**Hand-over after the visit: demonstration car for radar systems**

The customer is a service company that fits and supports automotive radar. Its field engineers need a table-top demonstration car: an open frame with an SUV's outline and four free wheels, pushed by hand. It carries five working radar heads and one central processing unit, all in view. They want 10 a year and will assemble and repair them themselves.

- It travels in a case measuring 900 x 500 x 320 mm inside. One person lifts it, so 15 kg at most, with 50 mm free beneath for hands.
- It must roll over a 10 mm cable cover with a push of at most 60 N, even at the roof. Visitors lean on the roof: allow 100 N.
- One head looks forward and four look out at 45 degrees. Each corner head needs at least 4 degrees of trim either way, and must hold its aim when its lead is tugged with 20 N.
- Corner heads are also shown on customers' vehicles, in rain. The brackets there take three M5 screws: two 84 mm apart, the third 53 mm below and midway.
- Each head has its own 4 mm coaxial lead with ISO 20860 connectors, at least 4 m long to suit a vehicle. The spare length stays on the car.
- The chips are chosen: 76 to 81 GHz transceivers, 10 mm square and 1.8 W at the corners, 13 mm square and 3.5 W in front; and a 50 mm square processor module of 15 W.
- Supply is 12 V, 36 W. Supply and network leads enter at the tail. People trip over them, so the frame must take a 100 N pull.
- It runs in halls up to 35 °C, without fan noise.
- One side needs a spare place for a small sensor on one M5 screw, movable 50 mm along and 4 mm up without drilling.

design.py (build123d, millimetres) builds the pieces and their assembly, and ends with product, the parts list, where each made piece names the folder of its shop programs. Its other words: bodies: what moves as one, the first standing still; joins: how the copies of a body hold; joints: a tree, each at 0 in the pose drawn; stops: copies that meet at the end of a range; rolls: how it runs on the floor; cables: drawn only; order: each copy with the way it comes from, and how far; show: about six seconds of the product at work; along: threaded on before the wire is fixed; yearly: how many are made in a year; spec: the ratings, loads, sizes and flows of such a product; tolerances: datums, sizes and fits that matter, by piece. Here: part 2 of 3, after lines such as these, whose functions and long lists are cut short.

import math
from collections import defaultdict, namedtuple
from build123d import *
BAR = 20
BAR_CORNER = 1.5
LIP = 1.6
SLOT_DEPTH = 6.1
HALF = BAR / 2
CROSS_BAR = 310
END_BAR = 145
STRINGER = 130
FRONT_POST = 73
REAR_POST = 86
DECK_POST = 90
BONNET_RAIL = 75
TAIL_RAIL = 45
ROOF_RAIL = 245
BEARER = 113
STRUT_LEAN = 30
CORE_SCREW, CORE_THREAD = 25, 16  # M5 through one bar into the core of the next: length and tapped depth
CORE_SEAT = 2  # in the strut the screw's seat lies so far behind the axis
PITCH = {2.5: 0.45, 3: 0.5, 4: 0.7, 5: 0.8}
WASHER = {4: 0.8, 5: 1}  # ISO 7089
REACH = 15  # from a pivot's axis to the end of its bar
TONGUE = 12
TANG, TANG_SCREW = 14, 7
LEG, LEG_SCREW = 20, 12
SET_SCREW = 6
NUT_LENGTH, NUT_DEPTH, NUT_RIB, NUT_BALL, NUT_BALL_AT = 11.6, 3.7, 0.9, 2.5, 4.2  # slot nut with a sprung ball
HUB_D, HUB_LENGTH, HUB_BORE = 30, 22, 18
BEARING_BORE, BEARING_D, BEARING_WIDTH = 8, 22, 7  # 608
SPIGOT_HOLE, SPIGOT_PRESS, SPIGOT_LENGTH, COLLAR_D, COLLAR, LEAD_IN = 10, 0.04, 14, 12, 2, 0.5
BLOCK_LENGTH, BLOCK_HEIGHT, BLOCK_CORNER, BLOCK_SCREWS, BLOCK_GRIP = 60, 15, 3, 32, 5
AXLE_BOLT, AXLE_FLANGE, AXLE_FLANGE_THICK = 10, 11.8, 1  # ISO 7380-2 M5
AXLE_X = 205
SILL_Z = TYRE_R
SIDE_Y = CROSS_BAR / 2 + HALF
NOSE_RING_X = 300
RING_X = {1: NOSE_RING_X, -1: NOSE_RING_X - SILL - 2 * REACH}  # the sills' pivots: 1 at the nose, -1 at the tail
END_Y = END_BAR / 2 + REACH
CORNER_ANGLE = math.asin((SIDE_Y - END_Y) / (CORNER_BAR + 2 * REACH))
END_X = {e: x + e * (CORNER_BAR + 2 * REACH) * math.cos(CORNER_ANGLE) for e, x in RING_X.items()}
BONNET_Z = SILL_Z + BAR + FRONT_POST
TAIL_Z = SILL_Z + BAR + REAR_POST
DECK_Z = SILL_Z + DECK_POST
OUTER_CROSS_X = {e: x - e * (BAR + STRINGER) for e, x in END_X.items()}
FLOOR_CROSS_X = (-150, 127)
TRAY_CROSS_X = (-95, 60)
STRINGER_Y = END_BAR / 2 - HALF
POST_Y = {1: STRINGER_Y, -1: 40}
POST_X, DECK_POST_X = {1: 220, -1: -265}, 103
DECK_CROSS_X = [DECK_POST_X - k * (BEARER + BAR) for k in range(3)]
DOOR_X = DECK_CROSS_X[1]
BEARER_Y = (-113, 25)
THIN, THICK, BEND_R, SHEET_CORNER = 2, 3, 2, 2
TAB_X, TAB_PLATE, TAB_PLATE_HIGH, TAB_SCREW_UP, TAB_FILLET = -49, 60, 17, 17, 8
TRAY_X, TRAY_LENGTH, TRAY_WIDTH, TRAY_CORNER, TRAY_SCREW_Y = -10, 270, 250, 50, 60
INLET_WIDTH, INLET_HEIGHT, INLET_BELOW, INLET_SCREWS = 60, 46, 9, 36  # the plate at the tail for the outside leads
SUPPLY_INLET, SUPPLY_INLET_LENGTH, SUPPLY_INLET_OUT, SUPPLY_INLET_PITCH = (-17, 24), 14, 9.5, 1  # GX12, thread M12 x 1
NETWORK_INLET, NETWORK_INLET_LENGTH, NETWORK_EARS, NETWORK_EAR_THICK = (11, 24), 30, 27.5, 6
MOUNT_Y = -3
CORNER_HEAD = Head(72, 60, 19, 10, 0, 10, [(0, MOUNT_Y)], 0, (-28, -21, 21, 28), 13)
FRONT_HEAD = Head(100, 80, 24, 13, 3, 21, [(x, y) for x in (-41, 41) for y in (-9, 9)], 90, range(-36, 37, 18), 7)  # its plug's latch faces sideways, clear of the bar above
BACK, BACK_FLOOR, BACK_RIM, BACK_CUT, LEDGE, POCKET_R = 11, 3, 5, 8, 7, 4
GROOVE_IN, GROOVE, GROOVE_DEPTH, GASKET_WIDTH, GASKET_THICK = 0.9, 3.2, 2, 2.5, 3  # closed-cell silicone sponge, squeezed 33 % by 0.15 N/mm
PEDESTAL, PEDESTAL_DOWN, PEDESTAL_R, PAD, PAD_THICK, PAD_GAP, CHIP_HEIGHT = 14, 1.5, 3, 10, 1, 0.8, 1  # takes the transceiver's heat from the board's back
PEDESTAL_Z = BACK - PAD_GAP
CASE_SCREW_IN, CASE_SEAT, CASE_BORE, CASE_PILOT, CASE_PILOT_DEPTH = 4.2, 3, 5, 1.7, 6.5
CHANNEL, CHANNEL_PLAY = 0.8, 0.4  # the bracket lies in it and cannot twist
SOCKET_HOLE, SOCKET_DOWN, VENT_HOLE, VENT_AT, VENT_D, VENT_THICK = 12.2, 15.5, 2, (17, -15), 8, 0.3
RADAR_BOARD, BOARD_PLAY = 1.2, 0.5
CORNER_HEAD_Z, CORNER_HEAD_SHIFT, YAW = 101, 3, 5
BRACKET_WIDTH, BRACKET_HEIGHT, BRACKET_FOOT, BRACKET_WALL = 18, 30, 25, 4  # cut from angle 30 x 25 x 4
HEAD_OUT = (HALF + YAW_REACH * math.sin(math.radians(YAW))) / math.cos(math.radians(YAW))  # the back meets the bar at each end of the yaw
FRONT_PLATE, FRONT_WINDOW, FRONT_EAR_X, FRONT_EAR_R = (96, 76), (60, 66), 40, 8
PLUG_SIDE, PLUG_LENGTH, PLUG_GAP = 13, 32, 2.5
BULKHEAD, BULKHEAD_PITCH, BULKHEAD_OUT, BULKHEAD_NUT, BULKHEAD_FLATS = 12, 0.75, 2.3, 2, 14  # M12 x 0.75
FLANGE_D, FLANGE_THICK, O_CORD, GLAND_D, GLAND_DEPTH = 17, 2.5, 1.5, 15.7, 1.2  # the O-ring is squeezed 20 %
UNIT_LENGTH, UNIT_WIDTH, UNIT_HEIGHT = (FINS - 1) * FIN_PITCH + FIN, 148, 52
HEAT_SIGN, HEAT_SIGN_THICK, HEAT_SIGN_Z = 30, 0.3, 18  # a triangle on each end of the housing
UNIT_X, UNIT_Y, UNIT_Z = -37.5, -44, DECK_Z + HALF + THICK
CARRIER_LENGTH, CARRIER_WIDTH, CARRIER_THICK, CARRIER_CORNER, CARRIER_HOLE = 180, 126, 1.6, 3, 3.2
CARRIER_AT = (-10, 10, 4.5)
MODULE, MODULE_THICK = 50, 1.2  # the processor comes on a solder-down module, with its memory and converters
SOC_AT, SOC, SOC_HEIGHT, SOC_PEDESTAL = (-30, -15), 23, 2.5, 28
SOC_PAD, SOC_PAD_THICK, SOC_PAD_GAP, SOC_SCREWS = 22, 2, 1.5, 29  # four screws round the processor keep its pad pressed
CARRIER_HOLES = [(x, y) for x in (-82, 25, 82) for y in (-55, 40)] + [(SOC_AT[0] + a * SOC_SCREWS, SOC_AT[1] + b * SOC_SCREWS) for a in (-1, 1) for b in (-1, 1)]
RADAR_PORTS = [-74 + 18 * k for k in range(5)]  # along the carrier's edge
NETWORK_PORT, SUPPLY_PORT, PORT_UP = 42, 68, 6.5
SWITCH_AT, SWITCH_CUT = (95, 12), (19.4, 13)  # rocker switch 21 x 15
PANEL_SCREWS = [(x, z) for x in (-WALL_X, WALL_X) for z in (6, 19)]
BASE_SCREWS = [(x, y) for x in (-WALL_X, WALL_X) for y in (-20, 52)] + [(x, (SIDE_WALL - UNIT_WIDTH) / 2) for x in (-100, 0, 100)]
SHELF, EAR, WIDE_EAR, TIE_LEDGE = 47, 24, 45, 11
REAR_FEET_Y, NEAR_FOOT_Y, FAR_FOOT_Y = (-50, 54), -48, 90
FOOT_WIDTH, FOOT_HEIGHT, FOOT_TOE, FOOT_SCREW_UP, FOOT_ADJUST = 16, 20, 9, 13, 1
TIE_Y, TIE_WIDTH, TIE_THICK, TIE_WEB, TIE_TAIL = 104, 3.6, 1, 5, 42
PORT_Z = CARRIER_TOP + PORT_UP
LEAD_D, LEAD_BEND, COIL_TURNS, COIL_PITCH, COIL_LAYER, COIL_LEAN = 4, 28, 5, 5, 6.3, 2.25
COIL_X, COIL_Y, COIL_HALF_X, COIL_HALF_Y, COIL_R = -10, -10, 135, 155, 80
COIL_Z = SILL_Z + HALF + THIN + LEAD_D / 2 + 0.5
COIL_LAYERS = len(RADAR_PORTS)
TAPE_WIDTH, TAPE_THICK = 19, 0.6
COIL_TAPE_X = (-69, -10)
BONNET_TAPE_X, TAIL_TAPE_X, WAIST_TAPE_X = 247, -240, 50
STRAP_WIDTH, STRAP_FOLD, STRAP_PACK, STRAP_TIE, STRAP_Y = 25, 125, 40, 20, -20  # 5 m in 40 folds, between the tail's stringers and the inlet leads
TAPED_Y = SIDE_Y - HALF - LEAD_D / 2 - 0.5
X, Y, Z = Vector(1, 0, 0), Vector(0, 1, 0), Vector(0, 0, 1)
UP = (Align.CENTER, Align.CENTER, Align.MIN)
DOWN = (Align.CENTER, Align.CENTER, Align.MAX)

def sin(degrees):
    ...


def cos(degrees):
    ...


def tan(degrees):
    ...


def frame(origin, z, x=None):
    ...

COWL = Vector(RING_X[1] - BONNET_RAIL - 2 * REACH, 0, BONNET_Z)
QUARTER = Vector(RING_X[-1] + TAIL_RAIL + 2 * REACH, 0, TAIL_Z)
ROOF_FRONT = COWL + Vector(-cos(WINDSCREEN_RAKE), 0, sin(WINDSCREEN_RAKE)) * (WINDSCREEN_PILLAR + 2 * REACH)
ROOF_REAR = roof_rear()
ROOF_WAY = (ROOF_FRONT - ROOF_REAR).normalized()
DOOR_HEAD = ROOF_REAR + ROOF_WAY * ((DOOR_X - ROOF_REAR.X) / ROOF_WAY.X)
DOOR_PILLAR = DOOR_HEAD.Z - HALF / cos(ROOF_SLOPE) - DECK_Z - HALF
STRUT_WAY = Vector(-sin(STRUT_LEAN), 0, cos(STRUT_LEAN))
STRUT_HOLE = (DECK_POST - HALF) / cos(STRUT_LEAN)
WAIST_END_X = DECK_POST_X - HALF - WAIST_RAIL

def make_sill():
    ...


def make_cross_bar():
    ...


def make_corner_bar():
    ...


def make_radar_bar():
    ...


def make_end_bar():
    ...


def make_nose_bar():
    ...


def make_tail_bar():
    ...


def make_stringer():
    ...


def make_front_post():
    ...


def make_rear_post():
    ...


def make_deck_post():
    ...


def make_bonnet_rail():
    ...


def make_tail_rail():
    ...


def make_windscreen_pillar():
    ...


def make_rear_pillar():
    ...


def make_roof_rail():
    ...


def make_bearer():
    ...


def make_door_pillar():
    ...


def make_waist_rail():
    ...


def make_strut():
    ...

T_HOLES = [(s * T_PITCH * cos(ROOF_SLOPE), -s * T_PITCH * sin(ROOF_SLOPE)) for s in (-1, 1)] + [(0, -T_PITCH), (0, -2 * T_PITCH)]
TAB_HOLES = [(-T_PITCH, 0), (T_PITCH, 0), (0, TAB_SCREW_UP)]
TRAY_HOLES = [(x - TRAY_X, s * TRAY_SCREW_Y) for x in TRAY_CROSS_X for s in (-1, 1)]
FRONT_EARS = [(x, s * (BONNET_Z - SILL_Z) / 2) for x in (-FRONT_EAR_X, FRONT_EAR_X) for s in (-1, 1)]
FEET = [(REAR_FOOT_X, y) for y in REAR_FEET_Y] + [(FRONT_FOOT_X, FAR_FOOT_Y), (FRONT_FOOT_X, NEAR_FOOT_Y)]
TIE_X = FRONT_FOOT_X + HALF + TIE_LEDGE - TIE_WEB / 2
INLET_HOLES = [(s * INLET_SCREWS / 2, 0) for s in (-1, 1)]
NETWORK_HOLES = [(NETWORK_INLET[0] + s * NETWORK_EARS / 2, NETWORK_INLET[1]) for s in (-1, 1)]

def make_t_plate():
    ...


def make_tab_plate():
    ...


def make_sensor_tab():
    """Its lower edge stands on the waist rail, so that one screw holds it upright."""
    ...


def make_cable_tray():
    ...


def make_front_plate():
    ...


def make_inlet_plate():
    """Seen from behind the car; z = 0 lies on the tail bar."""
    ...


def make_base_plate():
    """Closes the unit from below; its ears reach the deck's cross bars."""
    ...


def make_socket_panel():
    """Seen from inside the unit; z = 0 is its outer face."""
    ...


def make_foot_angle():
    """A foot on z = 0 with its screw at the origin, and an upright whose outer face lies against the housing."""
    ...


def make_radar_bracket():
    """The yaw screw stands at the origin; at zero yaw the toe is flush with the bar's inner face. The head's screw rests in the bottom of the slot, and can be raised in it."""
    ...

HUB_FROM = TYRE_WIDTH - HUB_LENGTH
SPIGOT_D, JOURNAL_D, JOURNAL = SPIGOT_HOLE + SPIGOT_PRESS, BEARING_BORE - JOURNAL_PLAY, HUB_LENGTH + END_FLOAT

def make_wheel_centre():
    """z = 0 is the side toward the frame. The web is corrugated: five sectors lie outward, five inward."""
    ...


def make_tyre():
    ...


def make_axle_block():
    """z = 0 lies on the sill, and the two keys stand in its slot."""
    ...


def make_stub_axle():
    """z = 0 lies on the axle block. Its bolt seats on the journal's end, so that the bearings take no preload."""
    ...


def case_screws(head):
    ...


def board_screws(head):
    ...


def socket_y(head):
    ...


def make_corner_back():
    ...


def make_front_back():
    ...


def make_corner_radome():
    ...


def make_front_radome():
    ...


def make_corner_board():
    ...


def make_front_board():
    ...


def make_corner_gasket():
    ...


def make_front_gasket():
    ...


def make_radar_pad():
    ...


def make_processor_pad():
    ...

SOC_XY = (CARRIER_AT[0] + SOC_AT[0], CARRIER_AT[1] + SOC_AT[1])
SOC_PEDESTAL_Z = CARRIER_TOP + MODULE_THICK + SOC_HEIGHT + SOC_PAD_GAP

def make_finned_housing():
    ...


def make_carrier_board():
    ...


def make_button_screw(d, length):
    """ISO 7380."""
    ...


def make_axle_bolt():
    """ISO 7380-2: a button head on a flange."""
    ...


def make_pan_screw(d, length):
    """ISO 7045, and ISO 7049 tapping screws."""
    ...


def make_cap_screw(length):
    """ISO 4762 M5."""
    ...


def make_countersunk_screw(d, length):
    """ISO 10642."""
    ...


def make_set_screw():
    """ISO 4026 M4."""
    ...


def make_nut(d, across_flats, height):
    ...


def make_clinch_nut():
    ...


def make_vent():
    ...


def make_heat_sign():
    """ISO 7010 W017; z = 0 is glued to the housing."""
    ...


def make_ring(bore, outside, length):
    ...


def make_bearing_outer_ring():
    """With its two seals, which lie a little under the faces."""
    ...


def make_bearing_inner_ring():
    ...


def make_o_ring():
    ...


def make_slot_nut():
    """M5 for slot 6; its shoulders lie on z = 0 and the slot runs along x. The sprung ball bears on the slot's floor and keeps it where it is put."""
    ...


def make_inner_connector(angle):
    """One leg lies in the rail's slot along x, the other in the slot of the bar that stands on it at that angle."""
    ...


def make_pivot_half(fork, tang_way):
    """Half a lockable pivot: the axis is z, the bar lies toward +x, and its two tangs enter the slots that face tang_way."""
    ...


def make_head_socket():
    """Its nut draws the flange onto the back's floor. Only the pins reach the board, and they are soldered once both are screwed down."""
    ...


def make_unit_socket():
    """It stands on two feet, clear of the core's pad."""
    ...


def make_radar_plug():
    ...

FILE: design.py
def make_network_socket():
    """RJ45."""
    with BuildPart() as socket:
        with Locations((0, 0, THIN + 0.5)):
            Box(16, 2 * PORT_UP, 25.3, align=UP)
            Box(11.8, 7, 14, align=UP, mode=Mode.SUBTRACT)
            with Locations((0, 3.5, 1.5)):
                Box(6.5, 3, 12.5, align=UP, mode=Mode.SUBTRACT)  # room for the latch
    return socket.part


def make_network_plug():
    with BuildPart() as plug:
        with Locations((0, 0, THIN + 14.5)):
            Box(11.7, 6.9, 22, align=DOWN)
        with BuildSketch(Plane.XY.offset(-2)):
            RectangleRounded(13, 10, 3)
        extrude(amount=-22, taper=7)
        with BuildSketch(Plane.YZ):
            Polygon((3, THIN + 2), (3.95, THIN + 2), (3.95, THIN + 3), (3, THIN + 12), align=None)  # latch
        extrude(amount=3, both=True)
    return plug.part


def make_supply_socket():
    """Barrel socket 5.5 x 2.5."""
    with BuildPart() as socket:
        with Locations((0, -PORT_UP, THIN + 0.5)):
            Box(9, 11, 14.5, align=(Align.CENTER, Align.MIN, Align.MIN))
        Cylinder(5.5 / 2, THIN + 10, align=UP, mode=Mode.SUBTRACT)
    return socket.part


def make_supply_plug():
    with BuildPart() as plug:
        with Locations((0, 0, THIN)):
            Cylinder(5.5 / 2, 10, align=UP)
            Cylinder(9.5 / 2, 18, align=DOWN)
        with Locations((0, 0, THIN - 18)):
            Cone(5.5 / 2, 8 / 2, 8, align=DOWN)
    return plug.part


def make_supply_coupler():
    """GX12 panel socket; its flange lies on z = 0, and the outside lead's plug is locked on its thread."""
    with BuildPart() as socket:
        Cylinder(BULKHEAD / 2, SUPPLY_INLET_OUT, align=UP)
        Cylinder(15 / 2, 2, align=DOWN)
        Cylinder(9 / 2, SUPPLY_INLET_LENGTH, align=DOWN)
        with Locations((0, 0, 1.5)):
            Cylinder(9.5 / 2, SUPPLY_INLET_OUT, align=UP, mode=Mode.SUBTRACT)
            with GridLocations(4, 0, 2, 1):
                Cylinder(1 / 2, 6, align=UP)
    return socket.part


def make_network_coupler():
    """RJ45 panel socket, moulded onto its lead; its face and its two tapped ears lie on z = 0."""
    with BuildPart() as socket:
        with BuildSketch():
            RectangleRounded(20, 16, 2)
        extrude(amount=-NETWORK_INLET_LENGTH)
        with BuildSketch():
            SlotCenterToCenter(NETWORK_EARS, 8)
            with GridLocations(NETWORK_EARS, 0, 2, 1):
                Circle(3 / 2, mode=Mode.SUBTRACT)
        extrude(amount=-NETWORK_EAR_THICK)
        Box(11.8, 7, 14, align=DOWN, mode=Mode.SUBTRACT)
        with Locations((0, 3.5, 0)):
            Box(6.5, 5, 14, align=DOWN, mode=Mode.SUBTRACT)  # room for the latch
    return socket.part


def make_processor():
    """The module, with the SoC in its middle, and LPDDR4, eMMC and converter chips round it."""
    with BuildPart() as module:
        Box(MODULE, MODULE, MODULE_THICK, align=UP)
        for x, y, size in ((0, 0, (SOC, SOC, SOC_HEIGHT)), (18.5, 0, (10, 14.5, 1)), (-18.5, 0, (11.5, 13, 1)), (0, -18.5, (8, 8, 1))):
            with Locations((x, y, MODULE_THICK)):
                Box(*size, align=UP)
    return module.part


def make_chip(side, height):
    with BuildPart() as chip:
        Box(side, side, height, align=UP)
    return chip.part


def make_main_switch():
    """Rocker switch 21 x 15, pressed to on; the panel's face is z = 0."""
    with BuildPart() as switch:
        Box(21, 15, 2, align=UP)
        Box(19, 12.7, 11, align=DOWN)
        with BuildSketch(Plane.XZ):
            Polygon((-8.3, 2), (8.3, 2), (8.3, 2.2), (-8.3, 5.1), align=None)
        extrude(amount=5, both=True)
        with BuildSketch(Plane.XZ):
            Polygon((9.4, -THIN), (9.4, -8), (10.1, -THIN - 0.4), (10.1, -THIN), align=None)  # snap wedge
            mirror(about=Plane.YZ)
        extrude(amount=2.5, both=True)
        with Locations((-3.5, 0, -11), (3.5, 0, -11)):
            Box(0.8, 4.8, 6.1, align=DOWN)
    return switch.part


def wrap(corners, radius, thick, width):
    """A closed band along z round a convex outline."""
    with BuildPart() as band:
        with BuildSketch() as section:
            Polygon(*corners, align=None)
            fillet(section.vertices(), radius)
            inside = section.sketch
            offset(amount=thick)
            add(inside, mode=Mode.SUBTRACT)
        extrude(amount=width / 2, both=True)
    return band.part


def make_bar_tape():
    """Round a bar and the lead that lies against its +x face."""
    out = HALF + LEAD_D + 1
    return wrap([(-HALF, -HALF), (HALF, -HALF), (out, -LEAD_D / 2), (out, LEAD_D / 2), (HALF, HALF), (-HALF, HALF)], BAR_CORNER, TAPE_THICK, TAPE_WIDTH)


def make_coil_tape():
    """Round the sill and the coil that lies on it, toward +x."""
    top, lean = COIL_Z - SILL_Z + (COIL_LAYERS - 1) * COIL_LAYER + LEAD_D / 2 + 1, (COIL_LAYERS - 1) * COIL_LEAN
    inner = COIL_TURNS * COIL_PITCH + LEAD_D + 1
    return wrap([(-HALF, -HALF), (HALF, -HALF), (inner, HALF), (inner + lean, top - 4), (inner + lean - 3, top), (lean - 2, top), (lean - 6, top - 4), (-HALF, HALF)], BAR_CORNER, TAPE_THICK, TAPE_WIDTH)


def make_cable_tie():
    """Round the web of the base plate's ear (y = 0 is its underside) and the lead below it; the tail is left on."""
    low, side = -LEAD_D - 1, TIE_WEB / 2 + 0.1
    loop = wrap([(-side, low), (side, low), (side, THICK + 0.2), (-side, THICK + 0.2)], 0.5, TIE_THICK, TIE_WIDTH)
    with BuildPart() as tie:
        add(loop)
        with Locations((side + TIE_THICK + 1.5, low + 1)):
            Box(4, 5, TIE_WIDTH + 2.4)
            Box(TIE_THICK, TIE_TAIL, TIE_WIDTH, align=(Align.CENTER, Align.MAX, Align.CENTER))
    return tie.part


def make_table_strap():
    """Folded, on a bar's +y face."""
    with BuildPart() as strap:
        with Locations((0, HALF, 0)):
            Box(STRAP_WIDTH, STRAP_PACK, STRAP_FOLD, align=(Align.CENTER, Align.MIN, Align.CENTER))
        fillet(strap.edges().filter_by(Axis.Z), BAR_CORNER)
    return strap.part


def make_strap_tie():
    """Round a bar and the strap that lies folded on its +y face."""
    side, top = STRAP_WIDTH / 2 + 0.2, HALF + STRAP_PACK
    return wrap([(-HALF, -HALF), (HALF, -HALF), (side, HALF), (side, top), (-side, top), (-side, HALF)], BAR_CORNER, TIE_THICK, STRAP_TIE)


# ======================================================================== where each copy stands, and the order of assembly
PLACES = defaultdict(list)
JOINS, JOINTS, STOPS, ROLLERS = [], [], [], []
BODIES = {"frame": []}
SIDES = (-1, 1)


def fit(piece, place):
    PLACES[piece].append(place)
    return f"{piece}-{len(PLACES[piece])}"


def put(copies, way=None, travel=30):
    step = {"put": [copies] if isinstance(copies, str) else list(copies)}
    return step | {"from": [round(v, 6) for v in way], "travel": travel} if way is not None else step


def aside(name, steps, way, travel=30):
    """Builds a group on the bench and brings it in."""
    return [{"group": name, "steps": steps}, put("@" + name, way, travel)]


def point(place, *xyz):
    return (place * Pos(*xyz)).position


def direction(place, way):
    return point(place, *way) - place.position


def screw(piece, seat, way, travel=25):
    return put(fit(piece, frame(seat, way)), way, travel)


def on_washer(d, length, seat, way, travel=25):
    return [put(fit(f"Washer M{d}", frame(seat, way)), way, travel), screw(f"Screw M{d}x{length}", seat + way * WASHER[d], way, travel)]


def set_screw(face, way):
    """Its tip bears on the slot's floor and jacks the tang against the lips."""
    return screw("Set screw", face - way * (SLOT_DEPTH - SET_SCREW), way, 8)


def slot_nut(face, normal, from_end, travel):
    return put(fit("Slot nut", frame(face - normal * LIP, normal, from_end)), from_end, travel)


def connector(corner, along_rail, along_bar, piece="Inner connector"):
    """Gives the steps that fix it in the end of the bar, and the step that fixes it in the rail."""
    rail_normal = (along_bar - along_rail * along_bar.dot(along_rail)).normalized()
    bar_normal = (along_rail - along_bar * along_bar.dot(along_rail)).normalized()
    copy = fit(piece, frame(corner, rail_normal, along_rail))
    return [put(copy, -along_bar), set_screw(corner + along_bar * LEG_SCREW, bar_normal)], [set_screw(corner + along_rail * LEG_SCREW, rail_normal)]


def butted(piece, start, way, length, side, ends=(0, 1)):
    """A square-cut bar with a connector in its side slot at those ends: its own steps, and those that fix it once it is in."""
    steps, fixing = [put(fit(piece, frame(start, way, side)))], []
    for end in ends:
        in_bar, in_rail = connector(start + way * (end * length) + side * HALF, side, -way if end else way)
        steps, fixing = steps + in_bar, fixing + in_rail
    return steps, fixing


def slide_in(bar, way, travel):
    steps, fixing = bar
    return aside(steps[0]["put"][0].lower(), steps, way, travel) + fixing


def pivot_half(kind, centre, toward_bar, axis, covered=None):
    """Goes into the end of its bar; a set screw that another bar covers is left out."""
    flat = abs(axis.Z) > 0.5
    copy = fit(f"{'Ring' if flat else 'Pillar'} {kind}", frame(centre, axis, toward_bar))
    across = axis.cross(toward_bar) if flat else axis
    faces = [across * s for s in SIDES if covered is None or (across * s).dot(covered) < 0.5]
    return [put(copy, -toward_bar, TANG + 2)] + [set_screw(centre + toward_bar * (REACH + TANG_SCREW) + n * HALF, n) for n in faces]


def lock(centre, axis):
    """Draws the fork's cheeks onto the tongue."""
    return screw("Pivot screw", centre + axis * HALF, axis)


def link(piece, a, b, axis):
    """A bar with a tongue at each end, between two pivots."""
    way = (b - a).normalized()
    return [put(fit(piece, frame(a + way * REACH, way, axis))), *pivot_half("tongue", a, way, axis), *pivot_half("tongue", b, -way, axis)]


def from_below(x, y, piece="Core screw"):
    """Up through a bar of the lower ring."""
    return screw(piece, Vector(x, y, SILL_Z - HALF + SLOT_DEPTH), -Z, 45)


def cross_bar(x, z, side):
    return butted("Cross bar", Vector(x, -CROSS_BAR / 2, z), Y, CROSS_BAR, side)


def ladder():
    """The sills and the four cross bars in the middle."""
    steps = [put([fit("Sill", frame((RING_X[-1] + REACH, s * SIDE_Y, SILL_Z), X, Z)) for s in SIDES])]
    steps += [slot_nut(Vector(e * (AXLE_X + k * BLOCK_SCREWS / 2), s * (SIDE_Y + HALF), SILL_Z), Y * s, X * e, 110) for s in SIDES for e in SIDES for k in SIDES]
    for x in (*TRAY_CROSS_X, *FLOOR_CROSS_X):
        way = X * math.copysign(1, x)
        bar, fixing = cross_bar(x, SILL_Z, way)
        if x in TRAY_CROSS_X:
            bar += [slot_nut(Vector(x, s * TRAY_SCREW_Y, SILL_Z + HALF), Z, Y * s, 110) for s in SIDES]
        steps += slide_in((bar, fixing), way, NOSE_RING_X - abs(x))
    return steps


def strut_crossing(s):
    """Where the axes of a strut and its waist rail cross."""
    return Vector(WAIST_END_X - HALF / cos(STRUT_LEAN), s * SIDE_Y, DECK_Z)


def struts():
    """They are fixed to the sills while nothing stands over their set screws."""
    steps = []
    for s in SIDES:
        foot = strut_crossing(s) - STRUT_WAY * STRUT_HOLE
        strut = put(fit("Strut", frame(foot, STRUT_WAY, Y.cross(STRUT_WAY))))
        in_strut, to_sill = connector(foot + X * (HALF / cos(STRUT_LEAN)), X, STRUT_WAY, "Slant connector")
        steps += slide_in(([strut, *in_strut], to_sill), -X, 180)
    return steps


def deck():
    """Carries the central unit. It is built on the bench, the near side before the bearers, and slides along the sills up to the struts."""
    steps = [put([fit("Cross bar", frame((x, -CROSS_BAR / 2, DECK_Z), Y, X)) for x in DECK_CROSS_X])]
    for x, y in FEET:
        steps.append(slot_nut(Vector(UNIT_X + x, UNIT_Y + y, DECK_Z + HALF), Z, Y * math.copysign(1, y), 160))
    on_sills = []
    for s in SIDES:
        y, inward, later = s * SIDE_Y, Y * -s, []
        for x, side in ((DECK_CROSS_X[2], X), (DECK_CROSS_X[1], -X)):
            in_bar, in_rail = connector(Vector(x, s * CROSS_BAR / 2, DECK_Z) + side * HALF, side, inward)
            steps, later = steps + in_bar, later + in_rail
        steps += [put(fit("Waist rail", frame((WAIST_END_X, y, DECK_Z), X, Z)), -X, 220), *later]
        pillar, fixing = butted("Door pillar", Vector(DOOR_X, y, DECK_Z + HALF), Z, DOOR_PILLAR, X, ends=(0,))
        pillar += [slot_nut(Vector(DOOR_X, y + s * HALF, DOOR_HEAD.Z + z), Y * s, Z, 50) for _, z in T_HOLES[:1:-1]]
        steps += slide_in((pillar, fixing), X, 150)
        if s < 0:
            steps += [slot_nut(Vector(TAB_X + x, y - HALF, DECK_Z), -Y, X, 180) for x, _ in TAB_HOLES[:2]]
            for start in [Vector(x + HALF, across, DECK_Z) for x in DECK_CROSS_X[1:] for across in BEARER_Y]:
                steps += slide_in(butted("Bearer", start, X, BEARER, Y), Y, SIDE_Y + 2 * BAR - start.Y)
        in_waist, to_waist = connector(Vector(DECK_POST_X - HALF, y, DECK_Z - HALF), -Z, -X)
        in_cross, to_cross = connector(Vector(DECK_POST_X, s * CROSS_BAR / 2, DECK_Z - HALF), -Z, inward)
        post, fixing = butted("Deck post", Vector(DECK_POST_X, y, SILL_Z + HALF), Z, DECK_POST, X, ends=(0,))
        steps, on_sills = steps + in_waist + in_cross + slide_in((post, to_waist + to_cross), -Z, 50), on_sills + fixing
    return aside("deck", steps, X, 460) + [screw("Core screw", strut_crossing(s) - X * CORE_SEAT, -X, 45) for s in SIDES] + on_sills


End = namedtuple("End", "name top post post_length low_bar rail rail_length knee")
ENDS = {1: End("nose", BONNET_Z, "Front post", FRONT_POST, "Nose bar", "Bonnet rail", BONNET_RAIL, COWL), -1: End("tail", TAIL_Z, "Rear post", REAR_POST, "Tail bar", "Tail rail", TAIL_RAIL, QUARTER)}


def end_post(e, x, y, side):
    """It has a connector at its head, and is screwed to the lower ring through its core."""
    return butted(ENDS[e].post, Vector(x, y, SILL_Z + HALF), Z, ENDS[e].post_length, side, ends=(1,))


def end_frame(e):
    """The two bars across the nose or the tail, with their posts, stringers and forks."""
    end, x, out = ENDS[e], END_X[e], X * e
    steps = [put(fit("End bar", frame((x, -END_BAR / 2, end.top), Y, X)))]
    for s in SIDES:
        steps += slide_in(end_post(e, x, s * POST_Y[e], Y * -s), Y * s, 70)
    steps += [put(fit(end.low_bar, frame((x, -END_BAR / 2, SILL_Z), Y, Z)), -Z)] + [from_below(x, s * POST_Y[e]) for s in SIDES]
    nuts = [(FRONT_EAR_X, SILL_Z), (FRONT_EAR_X, end.top)] if e > 0 else [(INLET_SCREWS / 2, SILL_Z)]
    for s in SIDES:
        steps += [slot_nut(Vector(x + e * HALF, s * y, z), out, Y * s, 70) for y, z in nuts]
        steps += slide_in(butted("Stringer", Vector(OUTER_CROSS_X[e] + e * HALF, s * STRINGER_Y, SILL_Z), out, STRINGER, Y * -s, ends=(1,)), Y * s, 70)
        steps += pivot_half("fork", Vector(x, s * END_Y, SILL_Z), Y * -s, -Z, covered=-out) + pivot_half("fork", Vector(x, s * END_Y, end.top), Y * -s, Z)
    return steps


def car_end(e):
    """The nose (e = 1) or the tail (e = -1). The lower ring's pivots are locked from below, the upper ring's from above."""
    end, out, in_stringers = ENDS[e], X * e, []
    bar, fixing = cross_bar(OUTER_CROSS_X[e], SILL_Z, -out)
    for s in SIDES:
        (leg, in_stringer), in_bar = connector(Vector(OUTER_CROSS_X[e] + e * HALF, s * (STRINGER_Y - HALF), SILL_Z), Y * -s, out)
        bar, in_stringers = bar + [put(leg["put"], Y * s, 135), *in_bar], in_stringers + [in_stringer]
    steps = slide_in((bar, fixing), out, 110)
    for s in SIDES:
        y = s * SIDE_Y
        upright, on_rail = end_post(e, POST_X[e], y, X)
        upright += [put(fit(end.rail, frame((RING_X[e] - e * REACH, y, end.top), -out, Z)), X, end.rail_length), *on_rail]
        upright += pivot_half("fork", end.knee + Y * y, out, Y * s) + pivot_half("fork", Vector(RING_X[e], y, end.top), -out, Z)
        steps += slide_in((upright, [from_below(POST_X[e], y)]), Z, 30) + pivot_half("fork", Vector(RING_X[e], y, SILL_Z), -out, -Z)
    steps += aside(end.name, end_frame(e), out, 80) + in_stringers
    for s in SIDES:
        for piece, z, way in (("Radar bar", SILL_Z, -Z), ("Corner bar", end.top, Z)):
            a, b = Vector(RING_X[e], s * SIDE_Y, z), Vector(END_X[e], s * END_Y, z)
            steps += slide_in((link(piece, a, b, Z), [lock(a, way), lock(b, way)]), corner_seat(e, s)[1], 25)
        steps += corner_radar(e, s)
    return steps


def corner_seat(e, s):
    """Where a corner head's yaw axis meets the top of its bar, and the way that the head looks."""
    a, b = Vector(RING_X[e], s * SIDE_Y, SILL_Z + HALF), Vector(END_X[e], s * END_Y, SILL_Z + HALF)
    return (a + b) / 2 + (b - a).normalized() * CORNER_HEAD_SHIFT, Vector(e * math.sin(CORNER_ANGLE), s * math.cos(CORNER_ANGLE), 0)


def greenhouse():
    """The pillars, the roof and the plates."""
    steps, start = [], ROOF_REAR + ROOF_WAY * REACH
    for s in SIDES:
        side = Y * (s * SIDE_Y)
        for piece, foot, head in (("Windscreen pillar", COWL, ROOF_FRONT), ("Rear pillar", QUARTER, ROOF_REAR)):
            steps += slide_in((link(piece, foot + side, head + side, Y * s), [lock(foot + side, Y * s)]), (head - foot).normalized(), 25)
    roof = [put([fit("Roof rail", frame(start + Y * (s * SIDE_Y), ROOF_WAY, Y)) for s in SIDES])]
    roof += [slot_nut(DOOR_HEAD + Vector(x, s * (SIDE_Y + HALF), z), Y * s, ROOF_WAY, 150) for s in SIDES for x, z in T_HOLES[:2]]
    for along, inward in ((HALF, ROOF_WAY), (ROOF_RAIL - HALF, -ROOF_WAY)):
        roof += slide_in(butted("Cross bar", start + ROOF_WAY * along - Y * (CROSS_BAR / 2), Y, CROSS_BAR, inward), -inward, 45)
    for s in SIDES:
        for centre, inward in ((ROOF_REAR, ROOF_WAY), (ROOF_FRONT, -ROOF_WAY)):
            roof += pivot_half("fork", centre + Y * (s * SIDE_Y), inward, Y * s, covered=Y * -s)
    steps += aside("roof", roof, ROOF_WAY.cross(Y), 30)
    for s in SIDES:
        steps += [lock(centre + Y * (s * SIDE_Y), Y * s) for centre in (ROOF_REAR, ROOF_FRONT)]
        face = DOOR_HEAD + Y * (s * (SIDE_Y + HALF))
        steps.append(put(fit("T plate", frame(face + Y * (THICK if s > 0 else 0), -Y, X)), Y * s))
        steps += [screw("Screw M5x8", face + Vector(x, s * THICK, z), Y * s) for x, z in T_HOLES]
    face = Vector(TAB_X, -SIDE_Y - HALF, DECK_Z)
    steps.append(put(fit("Tab plate", frame(face, -Y, X)), -Y))
    steps += [screw("Screw M5x8", face + Vector(x, -THICK, z), -Y) for x, z in TAB_HOLES[:2]]
    steps.append(put(fit("Sensor tab", frame(face + Vector(0, THICK, HALF), -Y, X)), Z, 8) | {"path": [[0, 0, 20], [0, -40, 0]]})
    steps.append(screw("Screw M5x12", face + Vector(0, -THICK, TAB_SCREW_UP), -Y))
    return steps + [put(fit("Nut M5", frame(face + Vector(0, THICK, TAB_SCREW_UP), Y, X)), Y, 25)]


def wheel(e, s):
    name, out = f"{'front' if e > 0 else 'rear'} {'left' if s > 0 else 'right'} wheel", Y * s
    seat = Vector(e * AXLE_X, s * (SIDE_Y + HALF), SILL_Z)
    block, axle = fit("Axle block", frame(seat, out, X)), fit("Stub axle", frame(seat + out * BLOCK_HEIGHT, out, X))
    JOINS.append([axle, block, "press"])
    steps = aside(f"{name} axle", [put(block), put(axle, out)], out)
    steps += [screw("Block screw", seat + X * (k * BLOCK_SCREWS / 2) + out * BLOCK_GRIP, out) for k in SIDES]
    hub = frame(seat + out * (BLOCK_HEIGHT + COLLAR), out, -Z)
    centre, tyre = fit("Wheel centre", hub * Pos(Z=-HUB_FROM)), fit("Tyre", hub * Pos(Z=-HUB_FROM))
    bearings = [[fit(ring, hub * Pos(Z=z)) for ring in ("Bearing outer ring", "Bearing inner ring")] for z in (0, HUB_LENGTH - BEARING_WIDTH)]
    JOINS.extend([outer, centre, "press"] for outer, _ in bearings)
    steps += aside(name, [put([centre, tyre]), put(bearings[0], -out), put(bearings[1], out)], out, 40)
    BODIES[name] = [centre, tyre] + [outer for outer, _ in bearings]
    JOINTS.append({"name": name, "type": "hinge", "on": "frame", "moves": name, "at": list(hub.position), "axis": [0, 1, 0]})
    ROLLERS.append([name, tyre])
    return steps + [screw("Axle bolt", point(hub, 0, 0, JOURNAL), out)]


def at_socket(head, place):
    return place * Pos(0, socket_y(head)) * Rot(Z=head.latch_turn)


def radar_head(kind, head, place, channel=0):
    """The bench steps of one sealed head, and its socket."""
    beam, seat = direction(place, Z), at_socket(head, place)
    back, vent = fit(f"{kind} back", place), fit("Vent", place * Pos(*VENT_AT))
    pad, chip = fit("Radar pad", place * Pos(0, head.chip_y, PEDESTAL_Z)), fit(f"{kind} transceiver", place * Pos(0, head.chip_y, BACK + RADAR_BOARD))
    board, socket = fit(f"{kind} board", place * Pos(Z=BACK)), fit("Head socket", seat)
    JOINS.extend([[vent, back, "glue"], [pad, back, "glue"], [socket, board, "solder"], [chip, board, "solder"]])
    steps = [put(back), put(vent, -beam), put(pad, beam), put(fit("Socket seal", seat * Pos(Z=BACK_FLOOR + GLAND_DEPTH / 2)), beam)]
    steps += [put(socket, beam), put(fit("Socket nut", seat * Pos(Z=channel - BULKHEAD_NUT)), -beam)]
    steps += aside(board.lower(), [put(board), put(chip, beam)], beam)
    steps += [screw("Screw M2.5x6", point(place, x, y, BACK + RADAR_BOARD), beam) for x, y in board_screws(head)]
    steps += [put(fit(f"{kind} gasket", place * Pos(Z=BACK - (GROOVE_DEPTH + GASKET_THICK) / 2)), beam), put(fit(f"{kind} radome", place), beam)]
    steps += [screw("Radome screw", point(place, x, y, CASE_SEAT), -beam) for x, y in case_screws(head)]
    return steps, socket


def plug_in(socket, place, piece="Radar plug", how="snap"):
    plug = fit(piece, place)
    JOINS.append([plug, socket, how])
    return put(plug, -direction(place, Z), 20)


def counts():
    return {piece: len(places) for piece, places in PLACES.items()}


def fitted_since(before):
    return [f"{piece}-{k + 1}" for piece, n in counts().items() for k in range(before.get(piece, 0), n)]


def corner_place(e, s):
    axis, beam = corner_seat(e, s)
    return frame(axis + beam * HEAD_OUT + Z * (CORNER_HEAD_Z - axis.Z), beam, Z.cross(beam))


def corner_radar(e, s):
    """Head and bracket go on as one. The yaw screw comes from below, where nothing of the finished car covers it."""
    name, bar = f"{'front' if e > 0 else 'rear'} {'left' if s > 0 else 'right'} radar", f"Radar bar-{len(PLACES['Radar bar'])}"
    (axis, beam), place, before = corner_seat(e, s), corner_place(e, s), counts()
    bracket, nut = fit("Radar bracket", frame(axis, Z, Z.cross(beam))), fit("Clinch nut", Pos(axis + Z * BRACKET_WALL))
    JOINS.append([nut, bracket, "press"])
    bench, socket = radar_head("Corner", CORNER_HEAD, place, CHANNEL)
    bench += aside(bracket.lower(), [put(bracket), put(nut, Z)], -beam) + on_washer(4, 10, point(place, 0, MOUNT_Y, CHANNEL - BRACKET_WALL), -beam)
    steps = aside(name, bench, beam, 40) + [from_below(axis.X, axis.Y, "Yaw screw"), plug_in(socket, at_socket(CORNER_HEAD, place))]
    BODIES[name] = fitted_since(before)
    JOINTS.append({"name": f"{name} yaw", "type": "hinge", "on": "frame", "moves": name, "at": list(axis), "axis": [0, 0, 1], "range": [-YAW, YAW], "holds_by": [bracket, bar]})
    STOPS.extend({"joint": f"{name} yaw", "at": k * YAW, "between": [bench[0]["put"][0], bar]} for k in SIDES)
    return steps


FRONT_PLACE = frame((END_X[1] + HALF + THICK, 0, (SILL_Z + BONNET_Z) / 2), X, Y)


def front_radar():
    bench, socket = radar_head("Front", FRONT_HEAD, FRONT_PLACE)
    bench.append(put(fit("Front plate", FRONT_PLACE * Pos(Z=-THICK)), -X))
    bench += [screw("Screw M4x8", point(FRONT_PLACE, x, y, -THICK), -X) for x, y in FRONT_HEAD.mounts]
    steps = aside("front radar", bench, X) + [screw("Screw M5x8", point(FRONT_PLACE, x, y, 0), X) for x, y in FRONT_EARS]
    return steps + [plug_in(socket, at_socket(FRONT_HEAD, FRONT_PLACE)) | {"path": [[-30, 0, 0], [0, 0, 90]]}]


UNIT = Pos(UNIT_X, UNIT_Y, UNIT_Z)
CARRIER = UNIT * Pos(*CARRIER_AT)
PANEL = UNIT * frame((0, UNIT_WIDTH / 2 + THIN, 0), -Y, X)


def port(x):
    return PANEL * Pos(CARRIER_AT[0] + x, PORT_Z)


def central_unit():
    board, chip = fit("Carrier board", CARRIER), fit("Processor", CARRIER * Pos(*SOC_AT, CARRIER_THICK))
    sockets = [fit("Unit socket", port(x)) for x in RADAR_PORTS] + [fit("Network socket", port(NETWORK_PORT)), fit("Supply socket", port(SUPPLY_PORT))]
    JOINS.extend([part, board, "solder"] for part in (chip, *sockets))
    housing, pad = fit("Finned housing", UNIT), fit("Processor pad", UNIT * Pos(*SOC_XY, SOC_PEDESTAL_Z - SOC_PAD_THICK))
    JOINS.append([pad, housing, "glue"])
    bench = [put(housing), put(pad, -Z)]
    for e in SIDES:
        sign = fit("Heat sign", UNIT * frame((e * UNIT_LENGTH / 2, 0, HEAT_SIGN_Z), X * e, Y * e))
        JOINS.append([sign, housing, "glue"])
        bench.append(put(sign, X * e))
    bench += aside("carrier", [put(board), put([chip, *sockets], Z)], -Z)
    bench += [screw("Board screw M3x8", point(CARRIER, x, y, 0), -Z) for x, y in CARRIER_HOLES]
    panel, switch = fit("Socket panel", PANEL), fit("Main switch", PANEL * Pos(*SWITCH_AT) * Rot(180, 0, 0))
    JOINS.append([switch, panel, "snap"])
    bench += [put(panel, Y), put(switch, Y)] + [screw("Panel screw M3x8", point(PANEL, x, z, 0), Y) for x, z in PANEL_SCREWS]
    base = fit("Base plate", UNIT * Pos(Z=-THICK))
    bench += [put(base, -Z)] + [screw("Base screw M3x10", point(UNIT, x, y, -THICK), -Z) for x, y in BASE_SCREWS]
    bench.append(put(fit("Foot angle", UNIT * frame((*FEET[3], 0), Z, -X)), X))
    bench += on_washer(4, 8, point(UNIT, UNIT_LENGTH / 2 + THIN, NEAR_FOOT_Y, FOOT_SCREW_UP), X)
    steps = aside("central unit", bench, Z, 130) + [screw("Screw M5x8", point(UNIT, x, y, 0), Z) for x, y in FEET[:3]]
    steps.append(screw("Screw M5x10", point(UNIT, *FEET[3], THIN), Z))
    steps += [plug_in(socket, port(x)) for socket, x in zip(sockets, RADAR_PORTS)]
    return steps + [plug_in(sockets[-2], port(NETWORK_PORT), "Network plug"), plug_in(sockets[-1], port(SUPPLY_PORT), "Supply plug", "press")]


TRAY_TOP = SILL_Z + HALF + THIN
INLET = frame((END_X[-1] - HALF, 0, SILL_Z), -X, -Y)


def tray():
    return [put(fit("Cable tray", Pos(TRAY_X, 0, TRAY_TOP - THIN)), Z)] + [step for x, y in TRAY_HOLES for step in on_washer(5, 8, Vector(TRAY_X + x, y, TRAY_TOP), Z)]


def inlets():
    """The supply and network sockets at the tail; the frame takes the pull of the outside leads."""
    bench = [put(fit("Inlet plate", INLET)), put([fit("Supply coupler", INLET * Pos(*SUPPLY_INLET)), fit("Network coupler", INLET * Pos(*NETWORK_INLET))], X)]
    bench.append(put(fit("Inlet nut", INLET * Pos(*SUPPLY_INLET, THICK)), -X))
    bench += [screw("Panel screw M3x8", point(INLET, x, y, THICK), -X) for x, y in NETWORK_HOLES]
    return aside("inlets", bench, -X, 40) + [screw("Screw M5x8", point(INLET, x, y, THICK), -X) for x, y in INLET_HOLES]


MARKER, MARKER_AT, MARKER_WAY = 12, Vector(262, 62, 140), Vector(1, 0.2, -0.42).normalized()


def dressing():
    """Tape, tie and marker on the leads, and the strap on the tail's cross bar."""
    # The leads are laid just before this; the marker is threaded on and shrunk before its lead gets its plug
    bands = [(fit("Coil tape", frame((x, -SIDE_Y, SILL_Z), X, Y)), "Sill-1") for x in COIL_TAPE_X]
    for x, s, z, bar in ((BONNET_TAPE_X, -1, BONNET_Z, "Bonnet rail-1"), (TAIL_TAPE_X, -1, TAIL_Z, "Tail rail-1"), (TAIL_TAPE_X, 1, TAIL_Z, "Tail rail-2"), (WAIST_TAPE_X, 1, DECK_Z, "Waist rail-2")):
        bands.append((fit("Bar tape", frame((x, s * SIDE_Y, z), X, Y * -s)), bar))
    bands.append((fit("Cable tie", UNIT * frame((TIE_X, TIE_Y, -THICK), -Y, X)), "Base plate-1"))
    on_bar = frame((OUTER_CROSS_X[-1], STRAP_Y, SILL_Z), Y, -X)
    strap, strap_tie = fit("Table strap", on_bar), fit("Strap tie", on_bar)
    bands.append((strap_tie, "Cross bar-9"))
    JOINS.append([strap_tie, strap, "tie"])
    JOINS.extend([band, bar, "glue" if "tape" in band else "tie"] for band, bar in bands)
    marker = fit("Lead marker", frame(MARKER_AT - MARKER_WAY * (MARKER / 2), MARKER_WAY))
    return [put(strap, Z)] + [put(band) | {"in_place": "wound"} for band, _ in bands] + [put(marker) | {"in_place": "threaded"}]


ORDER = [*ladder(), *tray(), *struts(), *deck(), *car_end(1), *car_end(-1), *front_radar(), *inlets(), *central_unit(), *greenhouse()]
ORDER += [step for e in SIDES for s in SIDES for step in wheel(e, s)] + dressing()


# ======================================================================== leads
def via(at, way, body="frame"):
    return [body, [round(v, 2) for v in Vector(at)], [round(v, 4) for v in Vector(way).normalized()]]


def chord(way, onward):
    """From the start of a lead's bend to its end."""
    return (way + onward) * (LEAD_BEND * tan(way.get_angle(onward) / 2))


def bend(at, way, onward):
    """The start and the middle of a bend from one heading to another."""
    half = (way + onward).normalized()
    return [via(at, way), via(at + chord(way, half), half)]


def bends(at, *ways):
    """Bends one after another, through those headings."""
    points = []
    for way, onward in zip(ways, ways[1:]):
        points, at = points + bend(at, way, onward), at + chord(way, onward)
    return points + [via(at, ways[-1])]


def coil(layer, sense, quarters):
    """One layer, wound outward; it begins before the near side, where sense 1 runs forward."""
    z, points = COIL_Z + layer * COIL_LAYER, []
    for k in range(-1, quarters + 1):
        slack = (quarters - k) / 4 * COIL_PITCH + layer * COIL_LEAN
        half_x, half_y, r = COIL_HALF_X - slack, COIL_HALF_Y - slack, COIL_R - slack
        out, way = Vector(sense * sin(90 * k), -cos(90 * k), 0), Vector(sense * cos(90 * k), sin(90 * k), 0)
        reach, straight = (half_x, half_y - r) if k % 2 else (half_y, half_x - r)
        for end in (-1, 1)[k < 0: 1 if k == quarters else 2]:
            points.append(via(Vector(COIL_X, COIL_Y, z) + out * reach + way * (end * straight), way))
    return points


def from_unit(x, length, *onward):
    """Out of a plug on the socket panel, past the shelf and down through the deck."""
    start = point(port(x), 0, 0, -length)
    return [via(start, Y), *bends(Vector(start.X, UNIT_Y + UNIT_WIDTH / 2 + SHELF, start.Z), Y, -Z, *onward)]


def corner_end(e, s, way):
    """The last bend, into a corner head's plug."""
    place = corner_place(e, s)
    end, beam = point(place, 0, socket_y(CORNER_HEAD), -PLUG_GAP - PLUG_LENGTH), direction(place, Z)
    return [*bend(end - chord(way, beam), way, beam), via(end, beam, f"{'front' if e > 0 else 'rear'} {'left' if s > 0 else 'right'} radar")]


def to_corner(e, s):
    """From the tape on an upper rail down to a corner head."""
    x, z, way = (BONNET_TAPE_X, BONNET_Z, Vector(0.05, -s, -0.55)) if e > 0 else (TAIL_TAPE_X, TAIL_Z, Vector(0, -s, -0.7))
    tape, way = Vector(x, s * TAPED_Y, z), way.normalized()
    return [via(tape - X * (e * HALF), X * e), *bends(tape + X * (e * HALF), X * e, way), *corner_end(e, s, way)]

def radar_lead(k, sense, far_side, onward):
    """Port k's lead drops into the eye of the coil and makes its layer k."""
    z = COIL_Z + k * COIL_LAYER + 3
    eye = via((-80, -5, z - 2 * k), -Y) if sense > 0 else via((10, -5, z), (1, -0.6, -0.1))
    return from_unit(RADAR_PORTS[k], PLUG_GAP + PLUG_LENGTH, -Y) + [eye] + coil(k, sense, 4 * COIL_TURNS - 2 * far_side) + onward


def inlet_lead(x, lane, inlet, length):
    """From its plug over the coil's far side and the tail's cross bar to its socket at the tail."""
    end = point(INLET, *inlet, -length)
    over_coil = [via((-70, 122 + lane, COIL_Z + COIL_LAYERS * COIL_LAYER), -X), via((-150, 105 + lane, 108), (-1, -0.45, -0.3))]
    return from_unit(x, 24, Vector(-1, 0.4, -0.45).normalized()) + over_coil + [via((OUTER_CROSS_X[-1], 66 + lane, TRAY_TOP + 1), (-1, -0.6, 0)), via(end, -X)]


TIED = point(UNIT, TIE_X, TIE_Y, -THICK - LEAD_D / 2 - 0.5)
LEADS = [
    radar_lead(0, -1, False, [via((-80, -165, COIL_Z), -X), via((-125, -148, 89), (-1, 0.45, 0.35)), via((-175, -138, 125), (-1, -0.15, 1.1)), *to_corner(-1, -1)]),
    radar_lead(1, 1, True, [via((-65, 144, COIL_Z + COIL_LAYER), -X), via((-170, 140, 120), (-1, 0, 0.9)), *to_corner(-1, 1)]),
    radar_lead(2, 1, False, [via((40, -162, COIL_Z + 2 * COIL_LAYER), X), via((98, -149.5, 97), (1, 0.3, 0.15)), via((175, -142, 135), (1, 0, 0.7)), *to_corner(1, -1)]),
    radar_lead(3, -1, True, [via((-10, 146, 125), (1, 0.15, 1.1)), *[via((WAIST_TAPE_X + k * HALF, TAPED_Y, DECK_Z), X) for k in SIDES], via((108, 146, 137), (1, 0, -0.25)), via((225, 146, 146), (1, -0.1, 0)),
                             via((300, 45, 136), (0.35, -1, 0)), via(point(FRONT_PLACE, 0, socket_y(FRONT_HEAD), -PLUG_GAP - PLUG_LENGTH), X)]),
    radar_lead(4, -1, True, [via((70, 146, 112), (1, 0, 0.25)), via((120, 108, 143), (0.2, -1, 0.8)), *bends(TIED, -Y, X),
                             *[via(MARKER_AT + MARKER_WAY * (k * MARKER / 2), MARKER_WAY) for k in (-1, 0, 1)], *corner_end(1, 1, Vector(1, 0.7, -0.45).normalized())]),
    inlet_lead(NETWORK_PORT, 0, NETWORK_INLET, NETWORK_INLET_LENGTH),
    inlet_lead(SUPPLY_PORT, 7, SUPPLY_INLET, SUPPLY_INLET_LENGTH),
]
SWITCH_PADS = [(84, 18), (84, 10)]  # on the carrier board
SWITCH_WIRES = [[via(point(PANEL, SWITCH_AT[0] + x, SWITCH_AT[1], 17.1), -Y), via(point(CARRIER, pad[0] + 10, pad[1] + 4, 13), (-1, -0.6, 0)), via(point(CARRIER, *pad, CARRIER_THICK), -Z)] for x, pad in zip((-3.5, 3.5), SWITCH_PADS)]


def copies(piece, shape):
    return [place * shape for place in PLACES[piece]]


if __name__ == "__main__":
    assembly = Compound(children=[
        *copies("Sill", make_sill()),  # Sill
        *copies("Cross bar", make_cross_bar()),  # Cross bar
        *copies("Corner bar", make_corner_bar()),  # Corner bar
        *copies("Radar bar", make_radar_bar()),  # Radar bar
        *copies("End bar", make_end_bar()),  # End bar
        *copies("Nose bar", make_nose_bar()),  # Nose bar
        *copies("Tail bar", make_tail_bar()),  # Tail bar
        *copies("Stringer", make_stringer()),  # Stringer
        *copies("Front post", make_front_post()),  # Front post
        *copies("Rear post", make_rear_post()),  # Rear post
        *copies("Deck post", make_deck_post()),  # Deck post
        *copies("Bonnet rail", make_bonnet_rail()),  # Bonnet rail
        *copies("Tail rail", make_tail_rail()),  # Tail rail
        *copies("Windscreen pillar", make_windscreen_pillar()),  # Windscreen pillar
        *copies("Rear pillar", make_rear_pillar()),  # Rear pillar
        *copies("Roof rail", make_roof_rail()),  # Roof rail
        *copies("Bearer", make_bearer()),  # Bearer
        *copies("Door pillar", make_door_pillar()),  # Door pillar
        *copies("Waist rail", make_waist_rail()),  # Waist rail
        *copies("Strut", make_strut()),  # Strut
        *copies("T plate", make_t_plate()),  # T plate
        *copies("Tab plate", make_tab_plate()),  # Tab plate
        *copies("Sensor tab", make_sensor_tab()),  # Sensor tab
        *copies("Cable tray", make_cable_tray()),  # Cable tray
        *copies("Inlet plate", make_inlet_plate()),  # Inlet plate
        *copies("Wheel centre", make_wheel_centre()),  # Wheel centre
        *copies("Tyre", make_tyre()),  # Tyre
        *copies("Axle block", make_axle_block()),  # Axle block
        *copies("Stub axle", make_stub_axle()),  # Stub axle
        *copies("Radar bracket", make_radar_bracket()),  # Radar bracket
        *copies("Corner back", make_corner_back()),  # Corner back
        *copies("Corner radome", make_corner_radome()),  # Corner radome
        *copies("Corner board", make_corner_board()),  # Corner board
        *copies("Corner gasket", make_corner_gasket()),  # Corner gasket
        *copies("Front plate", make_front_plate()),  # Front plate
        *copies("Front back", make_front_back()),  # Front back
        *copies("Front radome", make_front_radome()),  # Front radome
        *copies("Front board", make_front_board()),  # Front board
        *copies("Front gasket", make_front_gasket()),  # Front gasket
        *copies("Radar pad", make_radar_pad()),  # Radar pad
        *copies("Finned housing", make_finned_housing()),  # Finned housing
        *copies("Base plate", make_base_plate()),  # Base plate
        *copies("Socket panel", make_socket_panel()),  # Socket panel
        *copies("Foot angle", make_foot_angle()),  # Foot angle
        *copies("Carrier board", make_carrier_board()),  # Carrier board
        *copies("Processor pad", make_processor_pad()),  # Processor pad
        *copies("Inner connector", make_inner_connector(90)),  # Inner connector
        *copies("Slant connector", make_inner_connector(90 + STRUT_LEAN)),  # Slant connector
        *copies("Ring fork", make_pivot_half(True, Y)),  # Ring fork
        *copies("Ring tongue", make_pivot_half(False, Y)),  # Ring tongue
        *copies("Pillar fork", make_pivot_half(True, Z)),  # Pillar fork
        *copies("Pillar tongue", make_pivot_half(False, Z)),  # Pillar tongue
        *copies("Pivot screw", make_countersunk_screw(5, BAR)),  # Pivot screw
        *copies("Set screw", make_set_screw()),  # Set screw
        *copies("Slot nut", make_slot_nut()),  # Slot nut
        *copies("Core screw", make_cap_screw(CORE_SCREW)),  # Core screw
        *copies("Yaw screw", make_cap_screw(CORE_SCREW)),  # Yaw screw
        *copies("Block screw", make_cap_screw(10)),  # Block screw
        *copies("Axle bolt", make_axle_bolt()),  # Axle bolt
        *copies("Screw M5x8", make_button_screw(5, 8)),  # Screw M5x8
        *copies("Screw M5x10", make_button_screw(5, 10)),  # Screw M5x10
        *copies("Screw M5x12", make_button_screw(5, 12)),  # Screw M5x12
        *copies("Screw M4x8", make_button_screw(4, 8)),  # Screw M4x8
        *copies("Screw M4x10", make_button_screw(4, 10)),  # Screw M4x10
        *copies("Panel screw M3x8", make_button_screw(3, 8)),  # Panel screw M3x8
        *copies("Board screw M3x8", make_pan_screw(3, 8)),  # Board screw M3x8
        *copies("Base screw M3x10", make_countersunk_screw(3, 10)),  # Base screw M3x10
        *copies("Screw M2.5x6", make_pan_screw(2.5, 6)),  # Screw M2.5x6
        *copies("Radome screw", make_pan_screw(2.2, 13)),  # Radome screw
        *copies("Nut M5", make_nut(5, 8, 4.7)),  # Nut M5
        *copies("Socket nut", make_nut(BULKHEAD, BULKHEAD_FLATS, BULKHEAD_NUT)),  # Socket nut
        *copies("Inlet nut", make_nut(BULKHEAD, BULKHEAD_FLATS, BULKHEAD_NUT)),  # Inlet nut
        *copies("Clinch nut", make_clinch_nut()),  # Clinch nut
        *copies("Washer M4", make_ring(4.3, 9, WASHER[4])),  # Washer M4
        *copies("Washer M5", make_ring(5.3, 10, WASHER[5])),  # Washer M5
        *copies("Bearing outer ring", make_bearing_outer_ring()),  # Bearing outer ring
        *copies("Bearing inner ring", make_bearing_inner_ring()),  # Bearing inner ring
        *copies("Socket seal", make_o_ring()),  # Socket seal
        *copies("Vent", make_vent()),  # Vent
        *copies("Head socket", make_head_socket()),  # Head socket
        *copies("Unit socket", make_unit_socket()),  # Unit socket
        *copies("Radar plug", make_radar_plug()),  # Radar plug
        *copies("Network socket", make_network_socket()),  # Network socket
        *copies("Network plug", make_network_plug()),  # Network plug
        *copies("Network coupler", make_network_coupler()),  # Network coupler
        *copies("Supply socket", make_supply_socket()),  # Supply socket
        *copies("Supply plug", make_supply_plug()),  # Supply plug
        *copies("Supply coupler", make_supply_coupler()),  # Supply coupler
        *copies("Processor", make_processor()),  # Processor
        *copies("Corner transceiver", make_chip(CORNER_HEAD.chip, CHIP_HEIGHT)),  # Corner transceiver
        *copies("Front transceiver", make_chip(FRONT_HEAD.chip, CHIP_HEIGHT)),  # Front transceiver
        *copies("Main switch", make_main_switch()),  # Main switch
        *copies("Bar tape", make_bar_tape()),  # Bar tape
        *copies("Coil tape", make_coil_tape()),  # Coil tape
        *copies("Cable tie", make_cable_tie()),  # Cable tie
        *copies("Lead marker", make_ring(LEAD_D - 0.2, LEAD_D + 1.5, MARKER)),  # Lead marker
        *copies("Table strap", make_table_strap()),  # Table strap
        *copies("Strap tie", make_strap_tie()),  # Strap tie
        *copies("Heat sign", make_heat_sign()),  # Heat sign
    ])


def made(material, finish, *names):
    return {name: {"folder": name.lower().replace(" ", "_").replace("-", "_"), "material": material, "finish": finish} for name in names}


def bought(name, material, finish, grams, **more):
    return {"bought": name, "material": material, "finish": finish, "grams": grams, **more}


def tapped(d, start, way, depth):
    return {"male": False, "d": d, "pitch": PITCH[d], "from": list(Vector(start)), "to": list(Vector(start) - Vector(way) * depth)}


def bulkhead_thread(male, start, end, pitch=BULKHEAD_PITCH):
    return {"male": male, "d": BULKHEAD, "pitch": pitch, "from": [0, 0, start], "to": [0, 0, end]}


def connector_threads(angle):
    legs = [(X, Z), (Vector(cos(angle), 0, sin(angle)), Vector(sin(angle), 0, -cos(angle)))]
    return [tapped(4, along * LEG_SCREW - out * 0.3, out, 4.3) for along, out in legs]


def pivot_piece(kind, slots, way):
    threads = [tapped(4, X * (REACH + TANG_SCREW) + way * (s * (HALF - 0.3)), way * s, 4.3) for s in SIDES]
    threads += [tapped(5, Z * (-TONGUE / 2), Z, HALF - TONGUE / 2)] if kind == "fork" else []
    return bought(f"pivot connector {kind} for profile 20, slot 6, tangs {slots} the axis, die-cast zinc", "zinc", "aluminium" if kind == "fork" else "chrome", 30, threads=threads)


WHEEL = "trolley wheel 136 x 32, solid rubber tread on a nylon centre, seats for two 608, 50 kg"
product = {
    "name": "Five-radar display car",
    "yearly": 10,
    "pieces": {
        **made("aluminium 6063-T6", "aluminium", "Sill", "Cross bar", "Corner bar", "Radar bar", "End bar", "Nose bar", "Tail bar", "Stringer", "Front post", "Rear post", "Deck post",
               "Bonnet rail", "Tail rail", "Windscreen pillar", "Rear pillar", "Roof rail", "Bearer", "Door pillar", "Waist rail", "Strut"),
        **made("aluminium 5052-H32", "aluminium", "T plate", "Foot angle"),
        **made("aluminium 5052-H32", "black anodised", "Cable tray", "Inlet plate", "Front plate", "Base plate", "Socket panel"),
        **made("aluminium 6061-T6", "aluminium", "Axle block", "Radar bracket", "Sensor tab"),
        **made("aluminium 6061-T6", "black anodised", "Corner back", "Front back", "Finned housing", "Tab plate"),
        **made("stainless steel 303", "stainless steel", "Stub axle"),
        **made("PA12", "#24272c plastic", "Corner radome", "Front radome"),
        **made("foam", "grey rubber", "Corner gasket", "Front gasket"),
        **made("FR4", "green plastic", "Corner board", "Front board", "Carrier board"),
        "Wheel centre": bought(WHEEL, "PA6", "black plastic", 160),
        "Tyre": bought(WHEEL, "rubber", "black rubber", 110),
        "Inner connector": bought("inner corner connector 90 degrees for profile 20, slot 6, die-cast zinc", "zinc", "zinc steel", 8, threads=connector_threads(90)),
        "Slant connector": bought("inner corner connector 120 degrees for profile 20, slot 6, die-cast zinc", "zinc", "zinc steel", 8, threads=connector_threads(90 + STRUT_LEAN)),
        "Ring fork": pivot_piece("fork", "across", Y),
        "Ring tongue": pivot_piece("tongue", "across", Y),
        "Pillar fork": pivot_piece("fork", "along", Z),
        "Pillar tongue": pivot_piece("tongue", "along", Z),
        "Slot nut": bought("slot nut with spring ball for profile 20, slot 6, M5, steel", "mild steel", "zinc steel", 3, threads=[tapped(5, Z * NUT_RIB, Z, NUT_RIB + NUT_DEPTH)]),
        "Pivot screw": {"bought": "ISO10642 M5x20", "finish": "stainless steel"},
        "Set screw": {"bought": "ISO4026 M4x6", "finish": "blackened steel"},
        **dict.fromkeys(("Core screw", "Yaw screw"), {"bought": "ISO4762 M5x25", "finish": "stainless steel"}),
        "Block screw": {"bought": "ISO4762 M5x10", "finish": "stainless steel"},
        "Axle bolt": bought("flanged button-head screw M5 x 10 to ISO 7380-2, with locking patch", "stainless steel 304", "stainless steel", 3, threads=[tapped(5, (0, 0, 0), Z, AXLE_BOLT) | {"male": True}]),
        **{f"Screw {size}": {"bought": f"ISO7380 {size}", "finish": "stainless steel"} for size in ("M5x8", "M5x10", "M5x12", "M4x8", "M4x10")},
        "Panel screw M3x8": {"bought": "ISO7380 M3x8", "finish": "stainless steel"},
        "Board screw M3x8": {"bought": "ISO7045 M3x8"},
        "Base screw M3x10": {"bought": "ISO10642 M3x10", "finish": "stainless steel"},
        "Screw M2.5x6": {"bought": "ISO7045 M2.5x6"},
        "Radome screw": {"bought": "TAPPING 2.2x13"},
        "Nut M5": {"bought": "ISO4032 M5"},
        "Clinch nut": {"bought": "CLINCH M5"},
        **{f"Washer M{d}": {"bought": f"ISO7089 M{d}"} for d in WASHER},
        "Bearing outer ring": {"bought": "BEARING 608"},
        "Bearing inner ring": {"bought": "BEARING 608"},
        "Radar pad": bought("self-adhesive thermal pad 10 x 10 x 1, 6 W/mK", "silicone", "grey rubber", 0.3),
        "Processor pad": bought("self-adhesive thermal pad 22 x 22 x 2, 6 W/mK", "silicone", "grey rubber", 3),
        "Socket seal": {"bought": "ORING 12x1.5"},
        "Vent": bought("self-adhesive vent membrane 8 on a polyester backing", "PET", "black plastic", 0.05),
        "Head socket": bought("FAKRA code Z sealed bulkhead socket for boards, M12 x 0.75 with two flats, 50 ohm, 1 A", "brass", "#0f9aa0 plastic", 10, threads=[bulkhead_thread(True, -BULKHEAD_OUT, BACK_FLOOR)]),
        "Socket nut": bought("bulkhead nut M12 x 0.75 x 2", "brass", "nickel", 1, threads=[bulkhead_thread(False, 0, BULKHEAD_NUT)]),
        "Unit socket": bought("FAKRA code Z board socket, right angle, 50 ohm, 1 A", "brass", "#0f9aa0 plastic", 6),
